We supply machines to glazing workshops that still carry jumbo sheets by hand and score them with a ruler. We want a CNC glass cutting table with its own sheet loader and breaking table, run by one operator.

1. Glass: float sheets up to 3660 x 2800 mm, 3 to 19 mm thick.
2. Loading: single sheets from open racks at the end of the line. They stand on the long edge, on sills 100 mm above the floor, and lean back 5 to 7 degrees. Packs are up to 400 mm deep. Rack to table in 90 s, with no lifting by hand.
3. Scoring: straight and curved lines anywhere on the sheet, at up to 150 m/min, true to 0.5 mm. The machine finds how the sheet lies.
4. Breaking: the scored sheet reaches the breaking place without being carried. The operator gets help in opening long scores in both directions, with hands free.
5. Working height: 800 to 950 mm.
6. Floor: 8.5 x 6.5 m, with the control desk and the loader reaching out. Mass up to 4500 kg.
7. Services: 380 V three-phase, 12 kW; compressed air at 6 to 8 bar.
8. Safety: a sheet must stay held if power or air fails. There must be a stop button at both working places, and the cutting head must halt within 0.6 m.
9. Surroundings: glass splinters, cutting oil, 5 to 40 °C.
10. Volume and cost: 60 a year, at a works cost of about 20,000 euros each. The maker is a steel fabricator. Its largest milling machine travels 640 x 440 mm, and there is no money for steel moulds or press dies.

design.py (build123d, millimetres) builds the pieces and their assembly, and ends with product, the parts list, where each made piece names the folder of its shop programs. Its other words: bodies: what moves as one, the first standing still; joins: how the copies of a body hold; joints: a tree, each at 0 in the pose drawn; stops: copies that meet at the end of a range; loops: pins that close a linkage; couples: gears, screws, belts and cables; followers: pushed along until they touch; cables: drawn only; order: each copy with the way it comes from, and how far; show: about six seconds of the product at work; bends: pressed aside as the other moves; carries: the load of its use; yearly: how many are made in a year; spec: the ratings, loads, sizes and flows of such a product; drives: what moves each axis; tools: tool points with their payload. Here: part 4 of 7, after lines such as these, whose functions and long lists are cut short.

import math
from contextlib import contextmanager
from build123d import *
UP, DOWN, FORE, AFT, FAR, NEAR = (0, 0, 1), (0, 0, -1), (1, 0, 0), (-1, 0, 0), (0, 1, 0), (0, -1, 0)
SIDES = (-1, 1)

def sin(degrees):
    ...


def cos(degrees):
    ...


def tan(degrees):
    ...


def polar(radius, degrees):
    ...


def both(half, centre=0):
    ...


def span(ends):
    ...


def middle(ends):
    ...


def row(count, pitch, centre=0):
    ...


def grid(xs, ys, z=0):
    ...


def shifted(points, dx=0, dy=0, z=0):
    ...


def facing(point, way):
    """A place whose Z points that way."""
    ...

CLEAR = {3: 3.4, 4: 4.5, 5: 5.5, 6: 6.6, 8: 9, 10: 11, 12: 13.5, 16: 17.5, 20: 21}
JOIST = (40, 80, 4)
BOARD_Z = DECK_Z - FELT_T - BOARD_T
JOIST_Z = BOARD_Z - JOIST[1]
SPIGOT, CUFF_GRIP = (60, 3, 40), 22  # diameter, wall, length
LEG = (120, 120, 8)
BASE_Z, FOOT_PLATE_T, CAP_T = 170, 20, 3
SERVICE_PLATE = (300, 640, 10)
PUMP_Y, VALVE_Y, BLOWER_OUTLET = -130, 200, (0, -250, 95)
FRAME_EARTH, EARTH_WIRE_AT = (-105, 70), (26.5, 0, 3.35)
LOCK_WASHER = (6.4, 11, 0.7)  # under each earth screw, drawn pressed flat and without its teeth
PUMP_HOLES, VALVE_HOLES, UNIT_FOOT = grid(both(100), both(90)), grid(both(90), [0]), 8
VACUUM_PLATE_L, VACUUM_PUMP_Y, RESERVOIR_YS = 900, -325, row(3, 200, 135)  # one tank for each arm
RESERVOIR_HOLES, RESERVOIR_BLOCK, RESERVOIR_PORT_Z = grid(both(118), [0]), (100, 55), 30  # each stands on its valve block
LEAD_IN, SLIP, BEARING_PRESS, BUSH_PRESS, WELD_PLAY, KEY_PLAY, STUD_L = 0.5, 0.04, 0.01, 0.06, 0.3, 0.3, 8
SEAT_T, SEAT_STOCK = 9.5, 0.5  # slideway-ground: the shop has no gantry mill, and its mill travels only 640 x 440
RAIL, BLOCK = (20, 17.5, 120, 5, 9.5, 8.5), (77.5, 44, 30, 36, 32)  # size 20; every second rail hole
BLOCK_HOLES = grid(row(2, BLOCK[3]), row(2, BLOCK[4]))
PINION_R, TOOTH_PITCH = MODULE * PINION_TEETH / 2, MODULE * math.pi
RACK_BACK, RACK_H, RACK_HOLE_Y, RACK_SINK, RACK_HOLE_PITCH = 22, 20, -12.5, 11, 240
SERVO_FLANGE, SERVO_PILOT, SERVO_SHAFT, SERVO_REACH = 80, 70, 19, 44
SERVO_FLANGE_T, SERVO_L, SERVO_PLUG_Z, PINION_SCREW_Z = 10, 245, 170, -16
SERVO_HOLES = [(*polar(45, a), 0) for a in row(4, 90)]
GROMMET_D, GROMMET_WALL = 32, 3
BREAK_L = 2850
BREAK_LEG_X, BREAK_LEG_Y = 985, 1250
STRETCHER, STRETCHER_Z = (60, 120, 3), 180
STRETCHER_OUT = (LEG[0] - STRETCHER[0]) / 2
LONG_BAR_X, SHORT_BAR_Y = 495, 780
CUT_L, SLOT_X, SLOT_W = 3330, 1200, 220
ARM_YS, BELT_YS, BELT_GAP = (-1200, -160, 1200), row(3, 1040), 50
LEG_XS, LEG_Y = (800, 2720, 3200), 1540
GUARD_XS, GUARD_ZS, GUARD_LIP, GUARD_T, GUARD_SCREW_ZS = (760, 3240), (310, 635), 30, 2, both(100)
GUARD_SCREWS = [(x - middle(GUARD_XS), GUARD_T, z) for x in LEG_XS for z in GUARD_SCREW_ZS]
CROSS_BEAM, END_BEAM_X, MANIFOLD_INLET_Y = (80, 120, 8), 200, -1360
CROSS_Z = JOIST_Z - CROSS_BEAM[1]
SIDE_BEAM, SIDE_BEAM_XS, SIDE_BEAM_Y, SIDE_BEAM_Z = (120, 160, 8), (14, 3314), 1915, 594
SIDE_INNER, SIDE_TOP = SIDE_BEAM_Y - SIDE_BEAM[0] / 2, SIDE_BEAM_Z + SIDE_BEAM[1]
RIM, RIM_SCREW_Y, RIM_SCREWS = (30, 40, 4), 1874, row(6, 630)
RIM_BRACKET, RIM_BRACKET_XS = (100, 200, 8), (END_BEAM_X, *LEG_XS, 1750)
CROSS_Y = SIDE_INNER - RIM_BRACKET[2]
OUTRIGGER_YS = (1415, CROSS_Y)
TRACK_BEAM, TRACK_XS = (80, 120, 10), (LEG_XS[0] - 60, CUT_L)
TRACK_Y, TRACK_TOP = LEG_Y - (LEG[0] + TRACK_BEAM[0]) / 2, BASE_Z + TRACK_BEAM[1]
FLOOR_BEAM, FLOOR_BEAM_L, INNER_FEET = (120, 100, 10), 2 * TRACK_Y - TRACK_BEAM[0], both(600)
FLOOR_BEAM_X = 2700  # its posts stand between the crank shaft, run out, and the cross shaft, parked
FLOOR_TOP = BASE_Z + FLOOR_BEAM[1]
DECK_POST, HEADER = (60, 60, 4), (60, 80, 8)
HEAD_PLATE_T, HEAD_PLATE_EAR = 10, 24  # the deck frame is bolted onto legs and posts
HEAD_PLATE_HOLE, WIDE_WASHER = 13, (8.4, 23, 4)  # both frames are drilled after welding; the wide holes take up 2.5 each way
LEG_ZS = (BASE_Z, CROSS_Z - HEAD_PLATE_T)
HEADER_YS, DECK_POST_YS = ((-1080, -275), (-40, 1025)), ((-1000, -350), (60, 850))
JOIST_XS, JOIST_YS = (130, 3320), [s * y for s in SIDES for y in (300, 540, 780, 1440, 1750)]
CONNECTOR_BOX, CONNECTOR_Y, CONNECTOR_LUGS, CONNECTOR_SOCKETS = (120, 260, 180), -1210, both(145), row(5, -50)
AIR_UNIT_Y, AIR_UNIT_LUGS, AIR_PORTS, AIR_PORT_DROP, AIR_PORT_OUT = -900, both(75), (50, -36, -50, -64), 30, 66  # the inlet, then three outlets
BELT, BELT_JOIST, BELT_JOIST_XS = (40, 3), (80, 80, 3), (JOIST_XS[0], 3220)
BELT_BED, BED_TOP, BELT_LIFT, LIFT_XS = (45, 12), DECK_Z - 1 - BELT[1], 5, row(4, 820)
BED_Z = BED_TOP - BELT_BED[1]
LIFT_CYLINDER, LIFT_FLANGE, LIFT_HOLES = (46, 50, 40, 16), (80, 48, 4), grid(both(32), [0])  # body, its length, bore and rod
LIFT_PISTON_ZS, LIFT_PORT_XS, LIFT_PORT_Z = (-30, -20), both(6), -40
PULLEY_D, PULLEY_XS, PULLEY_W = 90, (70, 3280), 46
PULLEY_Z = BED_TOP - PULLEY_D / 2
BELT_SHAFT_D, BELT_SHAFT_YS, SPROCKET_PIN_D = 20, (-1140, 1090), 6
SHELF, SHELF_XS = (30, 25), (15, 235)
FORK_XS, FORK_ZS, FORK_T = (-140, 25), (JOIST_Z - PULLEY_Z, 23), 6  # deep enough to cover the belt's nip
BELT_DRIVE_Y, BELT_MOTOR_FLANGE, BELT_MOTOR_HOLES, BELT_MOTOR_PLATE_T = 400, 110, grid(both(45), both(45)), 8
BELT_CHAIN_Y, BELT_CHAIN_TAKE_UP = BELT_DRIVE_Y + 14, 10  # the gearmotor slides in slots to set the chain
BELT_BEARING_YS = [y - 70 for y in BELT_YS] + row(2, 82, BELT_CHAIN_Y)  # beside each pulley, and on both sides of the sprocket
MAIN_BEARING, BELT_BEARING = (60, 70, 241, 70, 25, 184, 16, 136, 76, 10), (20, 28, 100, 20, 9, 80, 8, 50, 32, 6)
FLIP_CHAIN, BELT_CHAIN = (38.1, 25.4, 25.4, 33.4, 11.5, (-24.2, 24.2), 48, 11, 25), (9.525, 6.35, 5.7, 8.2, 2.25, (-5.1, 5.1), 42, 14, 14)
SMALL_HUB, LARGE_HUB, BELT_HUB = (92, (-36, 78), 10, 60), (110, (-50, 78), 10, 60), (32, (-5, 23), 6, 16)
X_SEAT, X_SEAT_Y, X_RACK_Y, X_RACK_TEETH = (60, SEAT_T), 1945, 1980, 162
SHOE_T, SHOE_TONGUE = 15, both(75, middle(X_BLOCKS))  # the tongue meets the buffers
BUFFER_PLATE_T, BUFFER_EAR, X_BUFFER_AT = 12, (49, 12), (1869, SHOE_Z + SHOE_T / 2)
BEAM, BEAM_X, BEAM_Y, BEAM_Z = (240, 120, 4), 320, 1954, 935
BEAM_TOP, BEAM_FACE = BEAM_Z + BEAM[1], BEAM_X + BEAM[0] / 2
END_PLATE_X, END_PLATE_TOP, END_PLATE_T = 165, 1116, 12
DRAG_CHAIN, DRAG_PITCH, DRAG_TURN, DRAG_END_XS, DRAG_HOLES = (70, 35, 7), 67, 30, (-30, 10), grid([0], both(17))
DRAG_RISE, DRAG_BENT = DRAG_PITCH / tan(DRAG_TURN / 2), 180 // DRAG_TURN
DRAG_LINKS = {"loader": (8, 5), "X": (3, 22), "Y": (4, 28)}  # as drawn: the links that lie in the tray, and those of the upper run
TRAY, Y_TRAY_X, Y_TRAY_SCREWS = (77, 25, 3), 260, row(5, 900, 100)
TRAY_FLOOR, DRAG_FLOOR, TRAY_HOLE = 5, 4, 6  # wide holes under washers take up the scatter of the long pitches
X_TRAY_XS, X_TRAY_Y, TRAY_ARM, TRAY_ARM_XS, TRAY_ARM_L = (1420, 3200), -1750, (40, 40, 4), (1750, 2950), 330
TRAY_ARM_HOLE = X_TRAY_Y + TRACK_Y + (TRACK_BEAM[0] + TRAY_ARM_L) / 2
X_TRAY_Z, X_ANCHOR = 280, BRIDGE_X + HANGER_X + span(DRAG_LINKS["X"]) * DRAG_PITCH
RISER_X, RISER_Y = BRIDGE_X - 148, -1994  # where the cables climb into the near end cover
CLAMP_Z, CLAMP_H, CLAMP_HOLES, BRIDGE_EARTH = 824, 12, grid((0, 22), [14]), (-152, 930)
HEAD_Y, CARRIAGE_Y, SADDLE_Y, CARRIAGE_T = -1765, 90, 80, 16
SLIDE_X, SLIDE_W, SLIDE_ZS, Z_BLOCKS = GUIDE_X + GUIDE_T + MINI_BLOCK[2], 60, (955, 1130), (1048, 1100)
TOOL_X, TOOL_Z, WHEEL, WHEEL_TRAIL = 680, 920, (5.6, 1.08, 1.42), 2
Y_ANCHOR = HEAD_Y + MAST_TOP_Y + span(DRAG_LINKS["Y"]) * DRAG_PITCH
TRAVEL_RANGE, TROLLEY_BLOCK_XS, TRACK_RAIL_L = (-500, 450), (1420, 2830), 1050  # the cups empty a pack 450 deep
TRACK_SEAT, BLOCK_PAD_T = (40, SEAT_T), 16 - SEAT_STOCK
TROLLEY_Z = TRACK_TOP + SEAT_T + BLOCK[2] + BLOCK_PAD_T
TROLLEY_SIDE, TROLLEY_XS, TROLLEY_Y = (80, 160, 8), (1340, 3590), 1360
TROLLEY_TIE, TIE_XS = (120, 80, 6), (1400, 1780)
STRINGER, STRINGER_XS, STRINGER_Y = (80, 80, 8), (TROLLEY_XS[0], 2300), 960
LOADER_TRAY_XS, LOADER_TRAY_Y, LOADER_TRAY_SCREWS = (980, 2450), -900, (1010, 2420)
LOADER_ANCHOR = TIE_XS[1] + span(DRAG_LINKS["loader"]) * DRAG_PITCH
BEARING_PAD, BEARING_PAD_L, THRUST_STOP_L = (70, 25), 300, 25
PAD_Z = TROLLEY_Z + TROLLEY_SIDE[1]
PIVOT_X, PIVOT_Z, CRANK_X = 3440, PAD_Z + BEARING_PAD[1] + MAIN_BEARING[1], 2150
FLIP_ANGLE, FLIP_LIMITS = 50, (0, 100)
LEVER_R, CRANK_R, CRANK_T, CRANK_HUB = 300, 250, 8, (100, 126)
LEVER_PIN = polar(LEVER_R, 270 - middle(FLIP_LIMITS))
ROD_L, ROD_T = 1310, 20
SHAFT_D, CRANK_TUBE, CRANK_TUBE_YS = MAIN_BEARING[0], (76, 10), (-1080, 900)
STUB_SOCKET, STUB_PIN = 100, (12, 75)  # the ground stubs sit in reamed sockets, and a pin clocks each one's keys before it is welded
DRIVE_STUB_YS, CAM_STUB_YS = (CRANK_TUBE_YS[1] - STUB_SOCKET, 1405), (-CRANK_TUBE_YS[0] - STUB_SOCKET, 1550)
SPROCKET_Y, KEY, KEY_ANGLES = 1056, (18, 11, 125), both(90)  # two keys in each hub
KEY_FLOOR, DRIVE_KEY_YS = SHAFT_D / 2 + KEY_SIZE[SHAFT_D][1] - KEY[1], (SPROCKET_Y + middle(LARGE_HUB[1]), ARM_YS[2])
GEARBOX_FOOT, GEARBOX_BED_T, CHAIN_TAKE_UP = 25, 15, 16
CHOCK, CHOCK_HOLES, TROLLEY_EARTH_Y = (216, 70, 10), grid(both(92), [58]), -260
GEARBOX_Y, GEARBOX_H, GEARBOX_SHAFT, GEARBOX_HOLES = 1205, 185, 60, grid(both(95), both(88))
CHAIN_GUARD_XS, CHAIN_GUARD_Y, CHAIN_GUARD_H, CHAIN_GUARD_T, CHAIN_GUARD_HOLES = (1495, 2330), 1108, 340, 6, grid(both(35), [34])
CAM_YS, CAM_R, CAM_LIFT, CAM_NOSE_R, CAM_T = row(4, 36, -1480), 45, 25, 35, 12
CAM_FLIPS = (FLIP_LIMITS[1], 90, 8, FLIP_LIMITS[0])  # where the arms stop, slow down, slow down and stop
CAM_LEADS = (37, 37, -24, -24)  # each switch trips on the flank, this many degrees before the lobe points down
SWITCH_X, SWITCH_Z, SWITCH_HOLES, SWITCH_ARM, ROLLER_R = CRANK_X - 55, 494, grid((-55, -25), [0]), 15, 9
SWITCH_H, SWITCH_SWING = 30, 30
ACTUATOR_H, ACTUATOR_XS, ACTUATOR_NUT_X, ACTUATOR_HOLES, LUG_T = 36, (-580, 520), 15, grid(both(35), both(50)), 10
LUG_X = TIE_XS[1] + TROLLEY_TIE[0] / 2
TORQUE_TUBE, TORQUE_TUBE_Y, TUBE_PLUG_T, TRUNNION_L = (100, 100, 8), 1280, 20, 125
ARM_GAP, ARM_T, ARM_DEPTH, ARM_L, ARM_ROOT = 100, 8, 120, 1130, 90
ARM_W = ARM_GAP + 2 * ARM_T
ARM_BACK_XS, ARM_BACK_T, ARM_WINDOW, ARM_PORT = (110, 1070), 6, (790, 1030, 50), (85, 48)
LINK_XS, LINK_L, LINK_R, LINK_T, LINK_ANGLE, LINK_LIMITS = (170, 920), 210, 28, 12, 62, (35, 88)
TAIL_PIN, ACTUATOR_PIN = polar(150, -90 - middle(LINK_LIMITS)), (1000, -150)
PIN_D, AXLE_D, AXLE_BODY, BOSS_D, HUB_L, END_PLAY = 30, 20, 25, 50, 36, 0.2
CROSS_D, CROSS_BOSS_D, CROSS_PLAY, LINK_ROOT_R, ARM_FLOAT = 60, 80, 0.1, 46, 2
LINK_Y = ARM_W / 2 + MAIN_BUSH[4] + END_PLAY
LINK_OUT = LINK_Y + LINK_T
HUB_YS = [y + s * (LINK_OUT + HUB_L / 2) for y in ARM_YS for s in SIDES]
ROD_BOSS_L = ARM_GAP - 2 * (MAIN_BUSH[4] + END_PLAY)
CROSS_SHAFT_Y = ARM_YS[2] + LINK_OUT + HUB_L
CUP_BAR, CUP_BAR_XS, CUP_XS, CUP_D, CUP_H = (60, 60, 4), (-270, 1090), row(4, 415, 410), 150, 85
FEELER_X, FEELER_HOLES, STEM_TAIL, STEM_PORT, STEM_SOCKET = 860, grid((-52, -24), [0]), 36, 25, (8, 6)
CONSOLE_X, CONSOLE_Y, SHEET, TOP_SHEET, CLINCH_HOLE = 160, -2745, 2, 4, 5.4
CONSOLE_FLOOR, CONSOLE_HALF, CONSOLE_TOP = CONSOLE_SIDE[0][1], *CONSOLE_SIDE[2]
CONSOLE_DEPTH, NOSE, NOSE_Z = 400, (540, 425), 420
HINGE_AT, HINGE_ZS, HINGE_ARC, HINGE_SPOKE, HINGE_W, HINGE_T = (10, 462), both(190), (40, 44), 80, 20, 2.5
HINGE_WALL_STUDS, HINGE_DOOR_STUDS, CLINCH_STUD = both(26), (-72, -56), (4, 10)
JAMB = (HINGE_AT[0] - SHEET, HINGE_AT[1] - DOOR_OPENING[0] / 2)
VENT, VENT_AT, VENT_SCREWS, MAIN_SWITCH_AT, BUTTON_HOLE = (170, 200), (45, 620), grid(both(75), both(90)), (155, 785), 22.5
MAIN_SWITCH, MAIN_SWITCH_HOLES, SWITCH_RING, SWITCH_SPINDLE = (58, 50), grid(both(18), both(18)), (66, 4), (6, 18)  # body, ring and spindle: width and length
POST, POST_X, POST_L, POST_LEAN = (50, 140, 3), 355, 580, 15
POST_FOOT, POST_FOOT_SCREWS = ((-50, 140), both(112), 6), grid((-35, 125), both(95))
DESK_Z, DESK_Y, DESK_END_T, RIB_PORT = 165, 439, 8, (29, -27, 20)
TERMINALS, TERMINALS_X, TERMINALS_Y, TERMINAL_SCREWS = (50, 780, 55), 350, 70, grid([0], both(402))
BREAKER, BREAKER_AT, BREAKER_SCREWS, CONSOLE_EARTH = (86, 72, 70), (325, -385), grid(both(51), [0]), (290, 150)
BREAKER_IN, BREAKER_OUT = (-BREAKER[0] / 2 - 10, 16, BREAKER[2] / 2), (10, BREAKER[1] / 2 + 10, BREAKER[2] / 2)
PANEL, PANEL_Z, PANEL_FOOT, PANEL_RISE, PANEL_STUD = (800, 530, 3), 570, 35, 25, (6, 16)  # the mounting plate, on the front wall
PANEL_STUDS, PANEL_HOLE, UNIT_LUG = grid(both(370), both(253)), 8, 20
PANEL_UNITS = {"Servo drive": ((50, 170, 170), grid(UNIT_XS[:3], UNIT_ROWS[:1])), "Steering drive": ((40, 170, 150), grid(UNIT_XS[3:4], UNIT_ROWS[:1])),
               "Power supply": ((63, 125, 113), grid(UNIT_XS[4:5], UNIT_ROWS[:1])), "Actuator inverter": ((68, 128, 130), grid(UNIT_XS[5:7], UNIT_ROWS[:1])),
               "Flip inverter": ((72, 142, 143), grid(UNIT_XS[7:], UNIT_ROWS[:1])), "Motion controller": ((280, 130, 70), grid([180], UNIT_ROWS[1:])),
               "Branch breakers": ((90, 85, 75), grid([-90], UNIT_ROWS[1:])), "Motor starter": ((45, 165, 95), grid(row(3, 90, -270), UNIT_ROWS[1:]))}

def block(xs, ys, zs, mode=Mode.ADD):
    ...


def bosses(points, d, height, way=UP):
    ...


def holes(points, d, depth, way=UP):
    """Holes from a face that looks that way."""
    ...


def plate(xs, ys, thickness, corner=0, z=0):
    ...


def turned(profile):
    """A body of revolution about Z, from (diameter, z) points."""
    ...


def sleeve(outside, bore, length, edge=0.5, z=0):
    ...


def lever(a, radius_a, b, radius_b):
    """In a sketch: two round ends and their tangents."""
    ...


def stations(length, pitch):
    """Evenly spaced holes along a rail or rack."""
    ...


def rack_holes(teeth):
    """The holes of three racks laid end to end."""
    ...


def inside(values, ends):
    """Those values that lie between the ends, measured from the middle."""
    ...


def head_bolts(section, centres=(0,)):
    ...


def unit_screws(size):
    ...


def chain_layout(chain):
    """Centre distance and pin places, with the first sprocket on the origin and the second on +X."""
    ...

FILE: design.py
def make_hinge_arm():
    door, reach = -JAMB[0], 2 * HINGE_ARC[1]
    with BuildPart() as arm:
        with BuildSketch():
            Circle(HINGE_ARC[1])
            Circle(HINGE_ARC[0], mode=Mode.SUBTRACT)
            Polygon((0, 0), (door, 0), (door, -reach), (reach, -reach), polar(reach, HINGE_SPOKE - 90), align=None, mode=Mode.INTERSECT)
            add(lever((0, 0), span(HINGE_ARC) / 2, polar(middle(HINGE_ARC), HINGE_SPOKE - 90), span(HINGE_ARC) / 2))
            Circle(5)
            Circle(2.55, mode=Mode.SUBTRACT)
        extrude(amount=HINGE_W / 2, both=True)
        block((door, door + HINGE_T), (HINGE_DOOR_STUDS[0] - 8, -HINGE_ARC[0]), both(HINGE_W / 2))
        holes(grid([door], HINGE_DOOR_STUDS), CLEAR[4], HINGE_T, AFT)
    return arm.part


def make_main_switch():
    """Its face, z = 0, lies on the inside of the wall."""
    (side, depth), spindle = MAIN_SWITCH, SWITCH_SPINDLE[0]
    with BuildPart() as body:
        plate(both(side / 2), both(side / 2), depth, 6, z=-depth)
        holes([(0, 0, 0)], 1.5 * spindle + 0.1, 30)
        block((-2, 15), (-2, 15), (-20.05, -14.95), Mode.SUBTRACT)  # a quarter turn, from on to off
        holes(MAIN_SWITCH_HOLES, 4, 12)
    return body.part


def make_main_switch_spindle():
    square, length = SWITCH_SPINDLE
    with BuildPart() as spindle:
        bosses([(0, 0, 0)], 1.5 * square, 29.95, DOWN)
        block((0, 14), both(2), (-20, -15))
        block(both(square / 2), both(square / 2), (0, length))
        holes([(0, 0, length)], 3, 10)
    return spindle.part


def make_main_switch_ring():
    d, thickness = SWITCH_RING
    with BuildPart() as ring:
        sleeve(d, 2 * SWITCH_SPINDLE[0], thickness)
        holes(shifted(MAIN_SWITCH_HOLES, z=thickness), CLEAR[4], thickness)
    return ring.part

def make_main_switch_handle():
    (square, length), skirt = SWITCH_SPINDLE, SHEET + SWITCH_RING[1] + LEAD_IN
    with BuildPart() as handle:
        turned([(0, skirt), (42, skirt), (40, skirt + 12), (0, skirt + 12)])
        plate(both(6), both(23), 20, 4, z=skirt + 10)
        block(both(square / 2), both(square / 2), (0, length), Mode.SUBTRACT)
        holes([(0, 0, length)], CLEAR[3], 3, DOWN)
        holes([(0, 0, length + 3)], 6.5, 30, DOWN)
        holes([(6, 14, skirt + 21)], 7, 12, FORE)  # for a padlock
    return handle.part


def make_terminal_rail():
    width, length, height = TERMINALS
    with BuildPart() as rail:
        plate(both(17.5), both(length / 2 + 24), UNIT_FOOT)
        with Locations((0, 0, UNIT_FOOT)):
            with GridLocations(0, length / 25, 1, 25):  # six blocks are drawn as one
                Box(width, length / 25 - 1, height - UNIT_FOOT, align=(Align.CENTER, Align.CENTER, Align.MIN))
        holes(shifted(TERMINAL_SCREWS, z=UNIT_FOOT), CLEAR[4], UNIT_FOOT)
    return rail.part


def make_panel_unit(name):
    """A drive or other unit with its back on z = 0, a lug above and below, and terminal strips on its face; its inside is left out"""
    width, height, depth = size = PANEL_UNITS[name][0]
    with BuildPart() as unit:
        plate(both(width / 2), both(height / 2), depth - 12, 3)
        plate(both(UNIT_LUG / 2), both(height / 2 + UNIT_LUG), UNIT_FOOT, 3)
        for y in both(height / 2 - 20):
            block(both(width / 2 - 6), both(10, y), (0, depth))
        holes(shifted(unit_screws(size), z=UNIT_FOOT), CLEAR[4], UNIT_FOOT)
    return unit.part


def make_main_breaker():
    length, width, height = BREAKER
    with BuildPart() as breaker:
        plate(both(length / 2 + 15), both(15), UNIT_FOOT, 4)
        plate(both(length / 2), both(width / 2), height, 4)
        block(both(6), both(28), (0, height + 10))  # lever
        bosses([BREAKER_IN], 22, 10, FORE)  # cable glands
        bosses([BREAKER_OUT], 22, 10, NEAR)
        holes(shifted(BREAKER_SCREWS, z=UNIT_FOOT), CLEAR[4], UNIT_FOOT)
    return breaker.part


def make_ring_terminal():
    reach, _, height = EARTH_WIRE_AT
    with BuildPart() as terminal:
        extrude(lever((0, 0), 6, (reach / 2, 0), 2.4), 1, UP)
        bosses([EARTH_WIRE_AT], 2 * height - 0.1, reach / 2, AFT)
        Hole(6.4 / 2)
    return terminal.part


def make_cable_clamp():
    """Its back is z = 0 and the cables run along Y; the rubber insert that grips them is left out"""
    out = -RISER_Y - BEAM_Y - END_PLATE_T
    with BuildPart() as clamp:
        block(both(32), both(CLAMP_H / 2), (0, out + 16))
        block((-8, 30), (0, 21), (0, UNIT_FOOT))
        block(both(26), both(CLAMP_H), (out - 7, out + 9), Mode.SUBTRACT)
        holes(shifted(CLAMP_HOLES, z=UNIT_FOOT), CLEAR[4], UNIT_FOOT)
    return clamp.part


def make_grommet(hole, panel, bore=None):
    bore, lip = hole - 2 * GROMMET_WALL if bore is None else bore, hole + 1.2
    with BuildPart() as grommet:
        turned([(bore, -panel - 2), (lip, -panel - 2), (lip, -panel), (hole, -panel), (hole, 0), (hole + 8, 0), (hole + 6, 3), (bore, 3)])
    return grommet.part


# ---------------------------------------------------------------- Fitting: each call places copies and adds a step to the order

PLACES, BODIES, JOINS, ORDER = {}, {"frame": []}, [], []
open_bodies, open_steps = ["frame"], [ORDER]


def fit(piece, places, way=UP, travel=150, **how):
    """Places copies that come from one side, and gives their names."""
    known = PLACES.setdefault(piece, [])
    places = places if isinstance(places, list) else [places]
    names = [f"{piece}-{len(known) + k + 1}" for k in range(len(places))]
    known += places
    BODIES.setdefault(open_bodies[-1], []).extend(names)
    open_steps[-1].append({"put": list(names), **(how or {"from": list(way), "travel": travel})})
    return names


def drive_in(piece, places, travel=100):
    """Fits screws, nuts, bushes and the like along their own axis."""
    places = places if isinstance(places, list) else [places]
    return fit(piece, places, way_of(places[0], UP), travel)


def screws(piece, frame, points, z=None, way=UP, travel=85):
    return drive_in(piece, [frame * facing(p, way) for p in (points if z is None else shifted(points, z=z))], travel)


def set_screw(piece, hub, bore, z=0):
    """A set screw on the -X side of a hub, with its tip on the shaft."""
    return screws(piece, hub, [(-bore / 2 - int(piece.rpartition("x")[2]), 0, z)], way=AFT)


def with_it(piece, place, body=None):
    """The other part of the bought unit that has just been fitted."""
    with moving(body or open_bodies[-1]):
        names = fit(piece, place)
    open_steps[-1].pop()
    open_steps[-1][-1]["put"] += names
    return names


@contextmanager
def moving(body):
    open_bodies.append(body)
    yield
    open_bodies.pop()


@contextmanager
def group(name, way=UP, travel=300, **how):
    open_steps.append([])
    yield
    steps = open_steps.pop()
    open_steps[-1] += [{"group": name, "steps": steps}, {"put": ["@" + name], **(how or {"from": list(way), "travel": travel})}]


def join(kind, these, those):
    JOINS.extend([a, b, kind] for a in these for b in those)
    return these


def weld(these, those):
    """MIG fillet welds; TIG on the sheet of hood and console, and spot welds where flanges lap."""
    return join("weld", these, those)


def way_of(frame, way):
    return (frame * Pos(way)).position - frame.position


def along_y(x, y, z, side=1):
    return Location((x, y, z), (0, 0, 90 * side))


def about_z(x, y, z, side):
    """As drawn on the far side, turned half round on the near side."""
    return Location((x, side * y, z), (0, 0, 90 - 90 * side))


def upright(x, y, zs, section):
    return Location((x + section[1] / 2, y, middle(zs)), (0, -90, 0))


def frame_at(origin, x_way, z_way):
    return Plane(origin, x_dir=x_way, z_dir=z_way).location


def flipped(side):
    return Rot(90 - 90 * side, 0, 0)


def fit_feet(points):
    for x, y, _ in points:
        fit("Nut M20", Pos(x, y, BASE_Z - FOOT_PLATE_T - 18), DOWN, 30)
        fit("Levelling foot", Pos(x, y, 0), DOWN, 80)


def fit_earth(place):
    """An earth wire's own screw, on a masked spot."""
    drive_in("Ring terminal", place, 150)
    drive_in("Earth lock washer", place * Pos(0, 0, 1), 150)
    drive_in("Screw M6x10", place * Pos(0, 0, 1 + LOCK_WASHER[2]), 150)


def bolt_head_plate(point, travel):
    drive_in("Wide washer", facing(point, DOWN), travel)
    drive_in("Screw M8x25", facing(point, DOWN) * Pos(0, 0, WIDE_WASHER[2]), travel)


def fit_cuff(spigot):
    join("clamp", drive_in("Hose cuff", PLACES["Air spigot"][spigot - 1] * facing((SPIGOT[2], 0, 0), FORE), 40), [f"Air spigot-{spigot}"])


def fit_pump(piece, foot, way):
    pump = fit(piece, foot, way, 900)
    screws("Screw M8x16", foot, PUMP_HOLES, UNIT_FOOT)
    return pump


def fit_services(base, way):
    pump_foot, unit_foot = (base * Pos(0, y, SERVICE_PLATE[2]) for y in (PUMP_Y, VALVE_Y))
    blower = fit_pump("Blower", pump_foot, way)
    fit("Valve island", unit_foot, way, 900)
    screws("Screw M6x16", unit_foot, VALVE_HOLES, UNIT_FOOT, travel=150)
    join("clamp", drive_in("Hose cuff", pump_foot * facing(BLOWER_OUTLET, NEAR), 40), blower)
    fit_earth(base * Location((*FRAME_EARTH, SERVICE_PLATE[2]), (0, 0, 180)))


def fit_vacuum():
    fit_pump("Vacuum pump", VACUUM * Pos(0, VACUUM_PUMP_Y, SERVICE_PLATE[2]), UP)
    for y in RESERVOIR_YS:
        foot = VACUUM * Pos(0, y, SERVICE_PLATE[2])
        fit("Vacuum tank", foot, UP, 900)
        screws("Screw M6x16", foot, RESERVOIR_HOLES, UNIT_FOOT, travel=150)


def fit_rail(piece, seat, length, blocks, body, size=RAIL, runner="Rail block", screw="Screw M5x16"):
    fit(piece, seat, way_of(seat, UP))
    screws(screw, seat, grid(stations(length, size[2]), [0], size[1] - size[5]))
    with moving(body):
        for x in sorted(blocks, reverse=True):
            fit(runner, seat * Pos(x), way_of(seat, AFT), x + length / 2 + 45)


def fit_racks(piece, line, teeth):
    fit(piece, line)
    screws("Screw M5x16", line, grid(rack_holes(teeth), [RACK_HOLE_Y], RACK_H - RACK_SINK))


def fit_servo(name, line, teeth, along, turn=0):
    """A servo whose pinion meshes with the rack on that line."""
    flange = line * Pos(along, PINION_R, BLOCK[2] + (CARRIAGE_T if name == "carriage" else SHOE_T))
    mesh = flange * Rot(0, 0, -90 + math.degrees((-1.5 * teeth * TOOTH_PITCH - along) % TOOTH_PITCH / PINION_R))
    with group(f"{name} servo"):
        fit("Axis servo", flange * Rot(0, 0, turn))
        with_it("Axis servo shaft", mesh, f"{name} pinion")
        with moving(f"{name} pinion"):
            fit("Pinion", mesh, DOWN)
            set_screw("Set screw M6x8", mesh, SERVO_SHAFT, PINION_SCREW_Z)
    screws("Washer M5", flange, SERVO_HOLES, SERVO_FLANGE_T)
    screws("Screw M5x25", flange, SERVO_HOLES, SERVO_FLANGE_T + 1)


def fit_pillow_block(size, centre, side, holder, travel):
    kind = "Main" if size is MAIN_BEARING else "Belt"
    foot, ring = Pos(centre) * Pos(0, 0, -size[1]), frame_at(centre, DOWN, (0, side, 0))
    fit(f"{kind} bearing ring", ring, (0, side, 0), travel)
    with_it(f"{kind} pillow block", foot, holder)
    set_screw(f"Set screw M{size[9]}x{size[9]}", ring, size[0], 0.32 * size[3] + size[9])
    return foot


def bolt_pillow_block(piece, size, foot):
    screws(piece, foot, grid(row(2, size[5]), [0], size[4]))


def fit_bushes(centre, length, boss, piece="Main bush"):
    for side in SIDES:
        join("press", drive_in(piece, centre * flipped(side) * Pos(0, 0, length / 2), 40), boss)


def fit_circlip(d, end, pin):
    join("snap", drive_in(f"Circlip {d}", end * Pos(0, 0, END_PLAY + 0.05), 15), pin)


def fit_pin(piece, centre, grip, cheek):
    seat = min(range(len(PLACES[cheek])), key=lambda k: abs(PLACES[cheek][k].position.Y - (centre * Pos(0, 0, -grip / 2)).position.Y))
    pin = join("press", fit(piece, centre, way_of(centre, DOWN), grip + 15), [f"{cheek}-{seat + 1}"])
    fit_circlip(PIN_D, centre * Pos(0, 0, grip / 2), pin)


def fit_tray(piece, place, xs):
    fit(piece, place)
    screws("Washer M4", place, grid(xs, [0], TRAY_FLOOR))
    screws("Button screw M4x10", place, grid(xs, [0], TRAY_FLOOR + 0.8))


def chain_angles(axis, laid=0):
    """The angle at each link's eyes, once so many more links have been laid into the tray."""
    lying, upper = DRAG_LINKS[axis]
    return [0] * (lying + laid) + [DRAG_TURN] * DRAG_BENT + [0] * (upper - 1 - laid)


def chain_links(axis):
    """Body and place of each link, from the anchor to the driver."""
    links, pin = [], CHAINS[axis][-1]
    for k, angle in enumerate(chain_angles(axis), 1):
        links.append((f"{axis} chain link {k}", pin * Rot(0, -angle, 0)))
        pin = links[-1][1] * Pos(DRAG_PITCH)
    return links


def fit_drag_chain(axis):
    (_, fixed, moved, anchor), links = CHAINS[axis], chain_links(axis)
    for piece, body, pin in (("Drag chain anchor", fixed, anchor), ("Drag chain driver", moved, links[-1][1] * Pos(DRAG_PITCH) * Rot(0, 180, 0))):
        with moving(body):
            drive_in(piece, pin, 80)
            screws("Screw M4x8", pin, DRAG_HOLES, DRAG_FLOOR - DRAG_CHAIN[1] / 2)
    for body, place in links:
        with moving(body):
            fit("Drag chain link", place, in_place="opened")  # its lugs are sprung over the pins of the one before


def fit_keys(centre):
    for angle in KEY_ANGLES:
        place = centre * Rot(0, 0, angle)
        fit("Key", place, way_of(place, FORE))


def fit_panel(piece, place, nuts, way=UP, insert="Clinch nut"):
    """A console panel, with its nuts or studs pressed in before it is welded."""
    with group(piece.lower(), way, 150):
        panel = fit(piece, place)
        join("press", drive_in(insert, [place * nut for nut in nuts], 20), panel)
    return panel


def fit_button(piece, place):
    drive_in(piece, place)
    drive_in("Panel nut", place * facing((0, 0, -SHEET), DOWN), 45)


def fit_inside(piece, places, *moves):
    """Through the console's door opening, and then by these moves, which are given from its place outward."""
    return fit(piece, places, path=[*map(list, moves), [-2 * CONSOLE_DEPTH, 0, 0]])


def fit_behind_door(piece, frame, points, side):
    """Nuts or screws on the inside of a shut door, reached through the vent's opening on that side."""
    for place in (frame * facing(point, DOWN) for point in points):
        fit(piece, place, path=[[CONSOLE_DEPTH / 2 - 10, 0, 0], [0, 0, VENT_AT[1] - place.position.Z], [0, side * 2 * CONSOLE_DEPTH, 0]])


def fit_main_switch(place):
    face = place * Pos(0, 0, -SHEET)
    fit_inside("Main switch", face, (0, 350, 0), (0, 0, -150))
    with_it("Main switch spindle", face, "main switch")
    drive_in("Main switch ring", place)
    screws("Button screw M4x16", place, MAIN_SWITCH_HOLES, SWITCH_RING[1])
    with moving("main switch"):
        drive_in("Main switch handle", face)
        drive_in("Screw M3x10", face * Pos(0, 0, SWITCH_SPINDLE[1] + 3))


# ---------------------------------------------------------------- Frames of the moving parts

def crank_angle(flip):
    """How far the crank stands from straight down when the arms are raised by this angle."""
    lean = flip - middle(FLIP_LIMITS)
    ahead, below = PIVOT_X - CRANK_X - LEVER_R * sin(lean), LEVER_R * cos(lean)
    reach = math.hypot(ahead, below)
    return math.degrees(math.acos((reach ** 2 + CRANK_R ** 2 - ROD_L ** 2) / (2 * reach * CRANK_R)) - math.atan2(ahead, below))


BREAKING = Pos(-BREAK_L / 2)
BARS = {"outer long bar": BREAKING * along_y(-LONG_BAR_X, 0, 0), "inner long bar": BREAKING * along_y(LONG_BAR_X, 0, 0),
        "near short bar": BREAKING * about_z(0, SHORT_BAR_Y, 0, -1), "far short bar": BREAKING * about_z(0, SHORT_BAR_Y, 0, 1)}
CUT_SERVICES, VACUUM = (Pos(LEG_XS[0] - SERVICE_PLATE[0] / 2, y, FLOOR_TOP) for y in (-420, 550))
BREAK_SERVICES = BREAKING * Pos(BREAK_LEG_X + STRETCHER_OUT, 100, STRETCHER_Z + STRETCHER[1])
CONNECTOR = facing((LEG_XS[0] - FLOOR_BEAM[0] / 2, CONNECTOR_Y, BASE_Z + FLOOR_BEAM[1] / 2), AFT) * Rot(0, 0, 180)
AIR_UNIT = Pos(0, AIR_UNIT_Y - CONNECTOR_Y) * CONNECTOR
ARM = frame_at((PIVOT_X, 0, PIVOT_Z), (-cos(FLIP_ANGLE), 0, sin(FLIP_ANGLE)), FAR)  # X up the arm, Y toward the cups
LINKS = [ARM * Pos(x) * Rot(0, 0, LINK_ANGLE) for x in LINK_XS]
CUP_FRAME = ARM * Pos(LINK_XS[0]) * Pos(*polar(LINK_L, LINK_ANGLE))
TAIL, ACTUATOR_EYE = LINKS[0] * Pos(*TAIL_PIN, ARM_YS[1]), ARM * Pos(*ACTUATOR_PIN, ARM_YS[1])
ACTUATOR_WAY = (TAIL.position - ACTUATOR_EYE.position).normalized()
CRANK = frame_at((CRANK_X, 0, PIVOT_Z), DOWN, FAR) * Rot(0, 0, crank_angle(FLIP_ANGLE))
GEARBOX_Z = TROLLEY_Z + GEARBOX_H
CHAIN_RISE = math.degrees(math.asin((PIVOT_Z - GEARBOX_Z) / chain_layout(FLIP_CHAIN)[0]))
GEARBOX_X = CRANK_X - (PIVOT_Z - GEARBOX_Z) / tan(CHAIN_RISE)
BELT_MOTOR_Z = PULLEY_Z - chain_layout(BELT_CHAIN)[0]
LOADER_CHAIN_Z, X_CHAIN_Z, Y_CHAIN_Z = (z + TRAY_FLOOR + DRAG_CHAIN[1] / 2 for z in (BASE_Z, X_TRAY_Z, BEAM_TOP))
# Each drag chain: the axis that tows it, the bodies of its anchor and driver, and the anchor's pins.
CHAINS = {"loader": ("loader travel", "frame", "trolley", Pos(LOADER_ANCHOR, LOADER_TRAY_Y, LOADER_CHAIN_Z)),
          "X": ("bridge X", "frame", "bridge", Pos(X_ANCHOR, X_TRAY_Y, X_CHAIN_Z)),
          "Y": ("carriage Y", "bridge", "carriage", along_y(Y_TRAY_X, Y_ANCHOR, Y_CHAIN_Z))}
SPINDLE = Pos(TOOL_X, HEAD_Y, SLIDE_ZS[0])
CONSOLE = Pos(CONSOLE_X, CONSOLE_Y)
CONSOLE_WALLS = {side: CONSOLE * frame_at((CONSOLE_DEPTH / 2, side * CONSOLE_HALF, 0), (-side, 0, 0), (0, side, 0)) for side in SIDES}
PANEL_FRAME = CONSOLE * frame_at((CONSOLE_DEPTH - SHEET, 0, PANEL_Z), NEAR, AFT)
POST_FRAME = CONSOLE * Location((POST_X, 0, CONSOLE_TOP + TOP_SHEET + POST_FOOT[2]), (0, -POST_LEAN, 0))
DESK = Pos((POST_FRAME * Pos(POST[0] / 2, 0, DESK_Z)).position)
SIDE_NAMES, ARM_NAMES, DOORS = {-1: "near", 1: "far"}, ("near", "middle", "far"), {"plain door": 1, "handle door": -1}
BELT_LINES = [Pos(0, y) * about_z(middle(BELT_JOIST_XS), 0, 0, side) for y, side in zip(BELT_YS, (1, 1, -1))]  # Y points away from the nearest arm


# ---------------------------------------------------------------- Order of assembly

def build_cutting_base():
    service = fit("Service beam", along_y(LEG_XS[0], 0, BASE_Z))
    floor = fit("Floor beam", along_y(FLOOR_BEAM_X, 0, BASE_Z))
    weld(fit("Foot plate", [Pos(FLOOR_BEAM_X, y, BASE_Z - FOOT_PLATE_T) for y in INNER_FEET], DOWN), floor)
    for side in SIDES:
        track = weld(fit("Track beam", Pos(middle(TRACK_XS), side * TRACK_Y, BASE_Z)), service + floor)
        weld(fit("Track seat", [Pos(x + middle(TRAVEL_RANGE), side * TRACK_Y, TRACK_TOP) for x in TROLLEY_BLOCK_XS]), track)
        for x in LEG_XS:
            leg = weld(fit("Cutting leg", about_z(x, LEG_Y, 0, side) * upright(0, 0, LEG_ZS, LEG), (0, side, 0)), track)
            weld(fit("Foot plate", Pos(x, side * LEG_Y, BASE_Z - FOOT_PLATE_T), DOWN), leg)
            weld(fit("Leg head", Pos(x, side * LEG_Y, CROSS_Z - HEAD_PLATE_T)), leg)
        if side < 0:
            weld(fit("Tray arm", [along_y(x, -TRACK_Y - (TRACK_BEAM[0] + TRAY_ARM_L) / 2, X_TRAY_Z - TRAY_ARM[1]) for x in TRAY_ARM_XS], NEAR), track)
    post_top = JOIST_Z - HEADER[1] - HEAD_PLATE_T
    for y in sum(DECK_POST_YS, ()):
        post = weld(fit("Deck post", upright(FLOOR_BEAM_X, y, (FLOOR_TOP, post_top), DECK_POST)), floor)
        weld(fit("Post head", Pos(FLOOR_BEAM_X, y, post_top)), post)
    weld(fit("Service plate", CUT_SERVICES) + fit("Vacuum plate", VACUUM), service)
    for x, side, beam in zip(LOADER_TRAY_SCREWS, SIDES, (service, floor)):
        weld(fit("Tray arm", Pos(x, LOADER_TRAY_Y) * about_z(-side * TRAY_ARM_HOLE, 0, BASE_Z - TRAY_ARM[1], side), DOWN), beam)
    fit_feet(grid(LEG_XS, both(LEG_Y)) + grid([FLOOR_BEAM_X], INNER_FEET))
    fit_services(CUT_SERVICES, UP)
    fit("Connector box", CONNECTOR, AFT)
    screws("Screw M6x16", CONNECTOR, grid(CONNECTOR_LUGS, [0], UNIT_FOOT))
    fit("Air service unit", AIR_UNIT, AFT)
    screws("Screw M6x16", AIR_UNIT, grid(AIR_UNIT_LUGS, [0], UNIT_FOOT))
    for x, y, z in grid(TROLLEY_BLOCK_XS, both(TRACK_Y), TRACK_TOP + SEAT_T):
        fit_rail("Track rail", Pos(x + middle(TRAVEL_RANGE), y, z), TRACK_RAIL_L, [-middle(TRAVEL_RANGE)], "trolley")
    fit("Travel actuator", Pos(LEG_XS[0], 0, FLOOR_TOP))
    with_it("Travel rod", Pos(LEG_XS[0], 0, FLOOR_TOP), "trolley")
    screws("Screw M8x16", Pos(LEG_XS[0], 0, FLOOR_TOP), ACTUATOR_HOLES, UNIT_FOOT)
    fit_vacuum()
    fit_tray("Loader chain tray", Pos(middle(LOADER_TRAY_XS), LOADER_TRAY_Y, BASE_Z), inside(LOADER_TRAY_SCREWS, LOADER_TRAY_XS))
    fit_tray("X chain tray", Pos(middle(X_TRAY_XS), X_TRAY_Y, X_TRAY_Z), inside(TRAY_ARM_XS, X_TRAY_XS))


def fit_bearing_pad(x, y, thrust, beam):
    """The stop stands on the side to which rods or chain pull the bearing."""
    pad = weld(fit("Bearing pad", Pos(x, y, PAD_Z)), beam)
    weld(fit("Thrust stop", Pos(x + thrust * (MAIN_BEARING[2] + THRUST_STOP_L) / 2, y, PAD_Z + BEARING_PAD[1])), pad)


def build_trolley():
    ties = fit("Trolley tie", [along_y(x, 0, TROLLEY_Z) for x in TIE_XS])
    for side in SIDES:
        beam = weld(fit("Trolley side", Pos(middle(TROLLEY_XS), side * TROLLEY_Y, TROLLEY_Z)), ties)
        fit_bearing_pad(CRANK_X, side * TROLLEY_Y, 1, beam)
        fit_bearing_pad(PIVOT_X, side * TROLLEY_Y, -1, beam)
        weld(fit("Block pad", [about_z(x, TRACK_Y, TROLLEY_Z - BLOCK_PAD_T, side) for x in TROLLEY_BLOCK_XS], DOWN), beam)
        if side < 0:
            weld(fit("Switch shelf", Pos(SWITCH_X, -TROLLEY_Y - TROLLEY_SIDE[0] / 2, SWITCH_Z - FORK_T), NEAR), beam)
    stringer = weld(fit("Stringer", Pos(middle(STRINGER_XS), STRINGER_Y, PAD_Z - STRINGER[1])), ties)
    fit_bearing_pad(CRANK_X, STRINGER_Y, -1, stringer)
    weld(fit("Gearbox bed", Pos(GEARBOX_X, GEARBOX_Y, TROLLEY_Z - GEARBOX_BED_T), DOWN), ties)
    weld(fit("Travel lug", facing((LUG_X, 0, FLOOR_TOP + ACTUATOR_H), FORE), FORE), ties[1:])
    fit_earth(Pos(TIE_XS[0], TROLLEY_EARTH_Y, TROLLEY_Z + TROLLEY_TIE[1]))
    output, bed = frame_at((GEARBOX_X, 0, GEARBOX_Z), DOWN, FAR), Pos(GEARBOX_X, GEARBOX_Y, TROLLEY_Z)
    with group("flip gearmotor", UP, 400):
        fit("Flip gearmotor", bed)
        with_it("Flip output", output * Pos(0, 0, GEARBOX_Y), "flip output")
        with moving("flip output"):
            fit("Small sprocket", output * Pos(0, 0, SPROCKET_Y), NEAR)
            set_screw("Set screw M10x10", output * Pos(0, 0, SPROCKET_Y), GEARBOX_SHAFT, SMALL_HUB[3])
    screws("Screw M20x65", bed, GEARBOX_HOLES, GEARBOX_FOOT)
    screws("Washer M20", bed, GEARBOX_HOLES, -GEARBOX_BED_T, DOWN)
    screws("Nut M20", bed, GEARBOX_HOLES, -GEARBOX_BED_T - 3, DOWN)
    chock = frame_at((TIE_XS[1] - TROLLEY_TIE[0] / 2, GEARBOX_Y, TROLLEY_Z), NEAR, AFT)
    fit("Gearbox chock", chock, UP, 400)
    fit("Screw M6x20", [chock * Pos(p) for p in shifted(CHOCK_HOLES, z=CHOCK[2])], path=[[-30, 0, 0], [0, 0, 400]])
    for k, y in enumerate(CAM_YS, 1):
        fit("Limit switch", Pos(SWITCH_X, y, SWITCH_Z))
        with_it("Switch lever", Pos(SWITCH_X, y, SWITCH_Z), f"switch lever {k}")
        screws("Screw M4x35", Pos(SWITCH_X, y, SWITCH_Z), SWITCH_HOLES, SWITCH_H)


def build_crank_shaft():
    stubs = {side: CRANK * flipped(side) for side in SIDES}
    with moving("crank shaft"), group("crank shaft", UP, 500):
        pipe = fit("Crank tube", CRANK * frame_at((0, 0, CRANK_TUBE_YS[0]), UP, FAR))
        for piece, side, ys in (("Drive stub", 1, DRIVE_STUB_YS), ("Cam stub", -1, CAM_STUB_YS)):
            stub = weld(fit(piece, stubs[side] * Pos(0, 0, ys[0]), (0, side, 0)), pipe)
            join("press", screws("Stub pin", stubs[side], [(0, -STUB_PIN[1] / 2, ys[0] + STUB_SOCKET / 2)], way=FAR), stub)
        feet = [fit_pillow_block(MAIN_BEARING, (CRANK_X, STRINGER_Y, PIVOT_Z), 1, "trolley", 520)]
        fit_keys(stubs[1] * Pos(0, 0, DRIVE_KEY_YS[0]))
        fit("Large sprocket", CRANK * Pos(0, 0, SPROCKET_Y), FAR, 420)
        set_screw("Set screw M10x10", CRANK * Pos(0, 0, SPROCKET_Y), SHAFT_D, LARGE_HUB[3])
        for side in SIDES:
            centre = stubs[side] * Pos(0, 0, ARM_YS[2])
            fit_keys(centre)
            with group(f"{SIDE_NAMES[side]} crank", (0, side, 0), 450):
                hub = fit("Crank hub", centre)
                for face in SIDES:
                    weld(drive_in("Crank cheek", centre * flipped(face) * Pos(0, 0, ARM_GAP / 2)), hub)
            set_screw("Set screw M10x10", centre, SHAFT_D)
            feet.append(fit_pillow_block(MAIN_BEARING, (CRANK_X, side * TROLLEY_Y, PIVOT_Z), side, "trolley", 250))
        for y, flip, lead in zip(CAM_YS[::-1], CAM_FLIPS, CAM_LEADS):
            cam = CRANK * Pos(0, 0, y - CAM_T / 2) * Rot(0, 0, -crank_angle(flip) - lead)
            fit("Limit cam", cam, NEAR)
            set_screw("Set screw M6x8", cam, SHAFT_D, CAM_T / 2)
    for foot in feet:
        bolt_pillow_block("Screw M16x45", MAIN_BEARING, foot)
    fit("Flip chain", frame_at((GEARBOX_X, SPROCKET_Y, GEARBOX_Z), (cos(CHAIN_RISE), 0, sin(CHAIN_RISE)), FAR), in_place="opened")
    guard = Pos(TIE_XS[1], CHAIN_GUARD_Y, TROLLEY_Z + TROLLEY_TIE[1])
    fit("Chain guard", guard, UP, 400)
    screws("Screw M6x16", guard, CHAIN_GUARD_HOLES, CHAIN_GUARD_T)


def fit_link(piece, name, root, side):
    """A link with its bushes, from the side. A lower link has a hub in place of its root bush."""
    outward = root * flipped(side) * Pos(0, 0, LINK_Y)
    with group(name, (0, side, 0), 60):
        bare = fit(piece, root * Pos(0, 0, side * (LINK_Y + LINK_T / 2) - LINK_T / 2))
        if piece != "Upper link":
            weld(drive_in("Link hub", outward * Pos(0, 0, LINK_T + HUB_L / 2)), bare)
        eyes = (0, LINK_L) if piece == "Upper link" else (LINK_L,)
        join("press", screws("Link bush", outward, grid(eyes, [0]), way=DOWN), bare)


def build_cup_bar(name, y):
    frame = CUP_FRAME * Pos(0, 0, y)
    back = frame * frame_at((0, -CUP_BAR[1] / 2, 0), FORE, FAR)
    with moving(f"{name} cup bar"), group(f"{name} cup bar", FAR, 150):
        cup_bar = fit("Cup bar", back * Pos(middle(CUP_BAR_XS)))
        axles = weld(fit("Link axle", [frame, frame * Pos(span(LINK_XS))], FAR), cup_bar)
        for x, unused, tail in zip(CUP_XS, ([AFT], [], [], [FORE]), ("Screw plug", "Hose union", "Screw plug", "Vacuum switch")):
            stem = drive_in("Cup stem", back * Pos(x, 0, CUP_BAR[1]))
            with_it("Suction cup", back * Pos(x, 0, CUP_BAR[1]))
            screws("Nut M20", back, [(x, 0, 0)], way=DOWN)
            screws(tail, back, [(x, 0, -STEM_TAIL)], way=DOWN, travel=20)
            for way in unused:
                join("press", screws("Blanking plug", back, [(x + 10 * way[0], 0, -STEM_PORT)], way=way, travel=20), stem)  # held by the push-in port's collet
        feeler = back * facing((FEELER_X, 0, 0), DOWN)
        drive_in("Glass switch", feeler, 230)
        with_it("Glass plunger", feeler, f"{name} feeler")
        screws("Screw M4x35", feeler, FEELER_HOLES, SWITCH_H)
    return axles


def build_arms():
    with moving("arms"), group("arms", UP, 500):
        torque_tube = fit("Torque tube", ARM * frame_at((0, -TORQUE_TUBE[1] / 2, 0), UP, FAR))
        sleeves, axles, walls = {}, {}, {}
        for k in (1, 0, 2):
            arm, cheek = ARM * Pos(0, 0, ARM_YS[k]), "Middle cheek" if k == 1 else "Outer cheek"
            with group(f"{ARM_NAMES[k]} arm", FAR if k == 2 else NEAR, TORQUE_TUBE_Y - abs(ARM_YS[k]) + ARM_W):
                back = fit("Arm back", arm * frame_at((0, ARM_BACK_T - ARM_DEPTH / 2, 0), FORE, FAR))
                cheeks = weld(fit(cheek, arm * Pos(0, 0, -ARM_W / 2), NEAR) + fit(cheek, arm * Pos(0, 0, ARM_GAP / 2), FAR), back)
                sleeves[k] = weld(fit("Arm boss", arm * Pos(LINK_XS[0]), FAR), cheeks)
                axles[ARM_NAMES[k]] = weld(fit("Link axle" if k == 1 else "Arm axle", arm * Pos(LINK_XS[1]), FAR), cheeks)
            walls[k] = weld(cheeks, torque_tube)
        for side in SIDES:
            end = ARM * flipped(side) * Pos(0, 0, TORQUE_TUBE_Y)
            with group(f"{SIDE_NAMES[side]} trunnion", (0, side, 0)):
                plug = weld(fit("Trunnion plate", end), torque_tube)
                weld(drive_in("Trunnion", end), plug)
        for k, boss in sleeves.items():
            fit_bushes(ARM * Pos(LINK_XS[0], 0, ARM_YS[k]), ARM_W, boss, "Thrust bush" if k == 1 else "Plain bush")
            for side, cheek in zip(SIDES, walls[k]):
                join("snap", drive_in("Arm grommet", ARM * Pos(ARM_PORT[0], 0, ARM_YS[k]) * flipped(side) * Pos(0, 0, ARM_W / 2), 20), [cheek])
        feet = [fit_pillow_block(MAIN_BEARING, (PIVOT_X, side * TROLLEY_Y, PIVOT_Z), side, "trolley", 150) for side in SIDES]
        for name, y in zip(ARM_NAMES, ARM_YS):
            for side in SIDES:
                with moving(f"{name} arm {SIDE_NAMES[side]} link"):
                    fit_link("Upper link", f"{name} arm {SIDE_NAMES[side]} upper link", LINKS[1] * Pos(0, 0, y), side)
                fit_circlip(AXLE_D, LINKS[1] * Pos(0, 0, y) * flipped(side) * Pos(0, 0, LINK_OUT + ARM_FLOAT * (name != "middle")), axles[name])
                if side < 0:
                    cup_axles = build_cup_bar(name, y)
                with moving("lower links"):
                    fit_link("Drive link" if name == "middle" else "Lower link", f"{name} arm {SIDE_NAMES[side]} lower link", LINKS[0] * Pos(0, 0, y), side)
                with moving(f"{name} cup bar"):
                    for x, axle in zip((0, span(LINK_XS)), cup_axles):
                        fit_circlip(AXLE_D, CUP_FRAME * Pos(x, 0, y) * flipped(side) * Pos(0, 0, LINK_OUT), [axle])
        with moving("lower links"):
            shaft = fit("Cross shaft", LINKS[0] * frame_at((0, 0, 0), UP, FAR), NEAR, 2 * CROSS_SHAFT_Y + 50)
            join("press", screws("Cross pin", LINKS[0], [(0, -CROSS_BOSS_D / 2, y) for y in HUB_YS], way=FAR), shaft)
        with moving("extension actuator"):
            fit("Extension actuator", frame_at(ACTUATOR_EYE.position, ACTUATOR_WAY, FAR), way_of(ARM, NEAR))
            with_it("Extension rod", frame_at(TAIL.position, ACTUATOR_WAY, FAR), "extension rod")
        fit_pin("Fork pin", ACTUATOR_EYE, ARM_W, "Middle cheek")
        with moving("lower links"):
            fit_pin("Tail pin", TAIL, 2 * LINK_OUT, "Drive link")
    for foot in feet:
        bolt_pillow_block("Screw M16x45", MAIN_BEARING, foot)


def rod_eyes(side):
    return [frame * Pos(*pin, side * ARM_YS[2]) * flipped(side) for frame, pin in ((ARM, LEVER_PIN), (CRANK, (CRANK_R, 0)))]

def build_pull_rods():
    for side in SIDES:
        eyes = rod_eyes(side)
        a, b = (eye.position for eye in eyes)
        with moving(f"{SIDE_NAMES[side]} pull rod"), group(f"{SIDE_NAMES[side]} pull rod", DOWN, 150):
            rod = fit("Pull rod", frame_at((a + b) / 2, a - b, FAR) * Pos(0, 0, -ROD_T / 2))
            for eye, boss in zip(eyes, weld(fit("Rod boss", eyes, FAR), rod)):
                fit_bushes(eye, ROD_BOSS_L, [boss])
        for eye, body, cheek in zip(eyes, ("arms", "crank shaft"), ("Outer cheek", "Crank cheek")):
            with moving(body):
                fit_pin("Fork pin", eye, ARM_W, cheek)


def build_loader():
    with moving("trolley"):
        with group("loader", UP, 700):
            build_trolley()
            build_crank_shaft()
            build_arms()
            build_pull_rods()
        for point in grid(TROLLEY_BLOCK_XS, both(TRACK_Y), TROLLEY_Z):
            screws("Screw M5x20", Pos(point), BLOCK_HOLES)
        drive_in("Screw M12x30", facing((LUG_X + LUG_T, 0, FLOOR_TOP + ACTUATOR_H), FORE))
        fit_drag_chain("loader")


def build_deck_frame():
    with group("deck frame", UP, 1400):
        manifold = fit("Manifold beam", along_y(LEG_XS[0], 0, CROSS_Z))
        weld(fit("Air spigot", frame_at((LEG_XS[0], MANIFOLD_INLET_Y, CROSS_Z), DOWN, FAR), DOWN), manifold)
        end_beam = fit("End beam", along_y(END_BEAM_X, 0, CROSS_Z))
        weld(fit("Bearing shelf", [Pos(middle(SHELF_XS), y, JOIST_Z) for y in BELT_BEARING_YS]), end_beam)
        weld(fit("Belt motor plate", facing((PULLEY_XS[0], BELT_DRIVE_Y, BELT_MOTOR_Z), NEAR), AFT), end_beam)
        bearers = [(ys, fit(piece, along_y(FLOOR_BEAM_X, middle(ys), JOIST_Z - HEADER[1]))) for piece, ys in zip(("Near header", "Far header"), HEADER_YS)]
        for side in SIDES:
            outriggers = fit("Outrigger", [along_y(x, side * middle(OUTRIGGER_YS), CROSS_Z, side) for x in LEG_XS[1:]])
            bearers.append((sorted(side * y for y in OUTRIGGER_YS), outriggers))
            brackets = fit("Rim bracket", [facing((x, side * (CROSS_Y + RIM_BRACKET[2] / 2) + RIM_BRACKET[2] / 2, CROSS_Z - 10), NEAR) for x in RIM_BRACKET_XS], (0, side, 0))
            for bracket, beam in zip(brackets, end_beam + manifold + outriggers):
                weld([bracket], [beam])
            beam = weld(fit("Side beam", Pos(middle(SIDE_BEAM_XS), side * SIDE_BEAM_Y, SIDE_BEAM_Z), (0, side, 0)), brackets)
            weld(fit("X seat" if side > 0 else "Near X seat", Pos(middle(SIDE_BEAM_XS), side * X_SEAT_Y, SIDE_TOP)), beam)
            for end, x in zip(SIDES, SIDE_BEAM_XS):
                place = frame_at((x + (end - side) * BUFFER_PLATE_T / 2, side * SIDE_BEAM_Y, SIDE_BEAM_Z), (0, side, 0), (side, 0, 0))
                weld(fit("Buffer plate", place, (end, 0, 0)), beam)
            weld(fit("Deck rim", about_z(CUT_L / 2, SIDE_INNER + RIM[0] / 2, BOARD_Z - RIM[1], side)), brackets)
        for y in JOIST_YS + BELT_YS:
            piece, xs = ("Belt joist", BELT_JOIST_XS) if y in BELT_YS else ("Cutting joist", JOIST_XS)
            line = BELT_LINES[BELT_YS.index(y)] if y in BELT_YS else Pos(middle(xs), y)
            joist = weld(fit(piece, line * Pos(0, 0, JOIST_Z)), end_beam + manifold + [n for ys, names in bearers if ys[0] < y < ys[1] + JOIST[0] / 2 for n in names])
            for side, x in zip(SIDES, xs):
                if y in BELT_YS:
                    weld(fit("Idler fork", facing((PULLEY_XS[1], y + (side * (BELT_JOIST[0] + FORK_T) + FORK_T) / 2, PULLEY_Z), NEAR), (0, side, 0), 100), joist)
                else:
                    weld(drive_in("Joist cap", facing((x, y, JOIST_Z + JOIST[1] / 2), (side, 0, 0))), joist)
    for x, y, z in grid(LEG_XS, both(LEG_Y), CROSS_Z - HEAD_PLATE_T):
        for bolt_y in head_bolts(LEG, [y]):
            bolt_head_plate((x, bolt_y, z), 30)
    for y in head_bolts(DECK_POST, sum(DECK_POST_YS, ())):
        bolt_head_plate((FLOOR_BEAM_X, y, JOIST_Z - HEADER[1] - HEAD_PLATE_T), 250)
    fit_cuff(1)
    for side in SIDES:
        place = Pos(middle(GUARD_XS), side * (LEG_Y + LEG[0] / 2), middle(GUARD_ZS)) * flipped(side)
        fit("Side guard", place, FORE, CUT_L)
        screws("Button screw M6x10", place, GUARD_SCREWS, way=FAR, travel=30)


def build_belt_lift(k, line):
    for x in LIFT_XS:
        flange = line * Pos(x, 0, BOARD_Z)
        cylinder = fit("Lift cylinder", flange)
        with_it("Lift piston", flange, f"belt lift {k}")
        screws("Countersunk screw M3x8", flange, LIFT_HOLES, LIFT_FLANGE[2])
        if flange.position.X > LEG_XS[1]:  # the last in the line
            join("press", screws("Blanking plug", flange, [(math.copysign(LIFT_PORT_XS[1], x), LIFT_CYLINDER[0] / 2, LIFT_PORT_Z)], way=FAR, travel=40), cylinder)
        join("snap", screws("Grommet", flange, [(0, BELT_JOIST[0] / 2, LIFT_PORT_Z)], way=FAR, travel=20), [f"Belt joist-{k}"])
    with moving(f"belt lift {k}"):
        fit("Belt bed", line * Pos(0, 0, BED_Z))
        screws("Countersunk screw M4x20", line, grid(LIFT_XS, [0], BED_Z + BELT_BED[1]))


def build_belts():
    motor = facing((PULLEY_XS[0], BELT_DRIVE_Y - BELT_MOTOR_PLATE_T, BELT_MOTOR_Z), NEAR)
    fit("Belt gearmotor", motor, NEAR, 100)
    with_it("Belt motor shaft", motor, "belt motor shaft")
    screws("Washer M6", motor, BELT_MOTOR_HOLES, -BELT_MOTOR_PLATE_T, DOWN)
    screws("Screw M6x20", motor, BELT_MOTOR_HOLES, -BELT_MOTOR_PLATE_T - 1.6, DOWN)
    chain = frame_at((PULLEY_XS[0], BELT_CHAIN_Y, BELT_MOTOR_Z), UP, FAR)
    with moving("belt motor shaft"):
        fit("Motor sprocket", chain * Rot(0, 0, 90), FAR, 60)
        set_screw("Set screw M6x6", chain * Rot(0, 0, 90), BELT_SHAFT_D, BELT_HUB[3])
    with moving("belt shaft"), group("belt shaft"):
        shaft, feet = fit("Belt shaft", along_y(PULLEY_XS[0], BELT_SHAFT_YS[0], PULLEY_Z)), []
        for y in sorted([*BELT_YS, *BELT_BEARING_YS, BELT_CHAIN_Y]):
            centre, travel = (PULLEY_XS[0], y, PULLEY_Z), BELT_SHAFT_YS[1] - y + 120
            if y in BELT_BEARING_YS:
                feet.append(fit_pillow_block(BELT_BEARING, centre, 1, "frame", travel))
            elif y in BELT_YS:
                fit("Belt pulley", frame_at(centre, AFT, FAR), FAR, travel)
                set_screw("Set screw M8x20", frame_at(centre, AFT, FAR), BELT_SHAFT_D)
            else:
                fit("Shaft sprocket", frame_at(centre, DOWN, FAR), FAR, travel)
                join("press", drive_in("Sprocket pin", Pos(centre) * Pos(0, BELT_HUB[3], -BELT_HUB[0] / 2)), shaft)
    for foot in feet:
        bolt_pillow_block("Screw M8x20", BELT_BEARING, foot)
    for k, y in enumerate(BELT_YS, 1):
        idler = facing((PULLEY_XS[1], y, PULLEY_Z), FAR)
        fit("Idler axle", idler)
        with_it("Idler roller", idler, f"idler {k}")
        for side in SIDES:
            drive_in("Screw M8x20", idler * flipped(side) * Pos(0, 0, BELT_JOIST[0] / 2 + FORK_T), 22)
        build_belt_lift(k, BELT_LINES[k - 1])
        fit("Transfer belt", facing((PULLEY_XS[0], y, PULLEY_Z), FAR), in_place="threaded")
    fit("Belt chain", chain, in_place="opened")
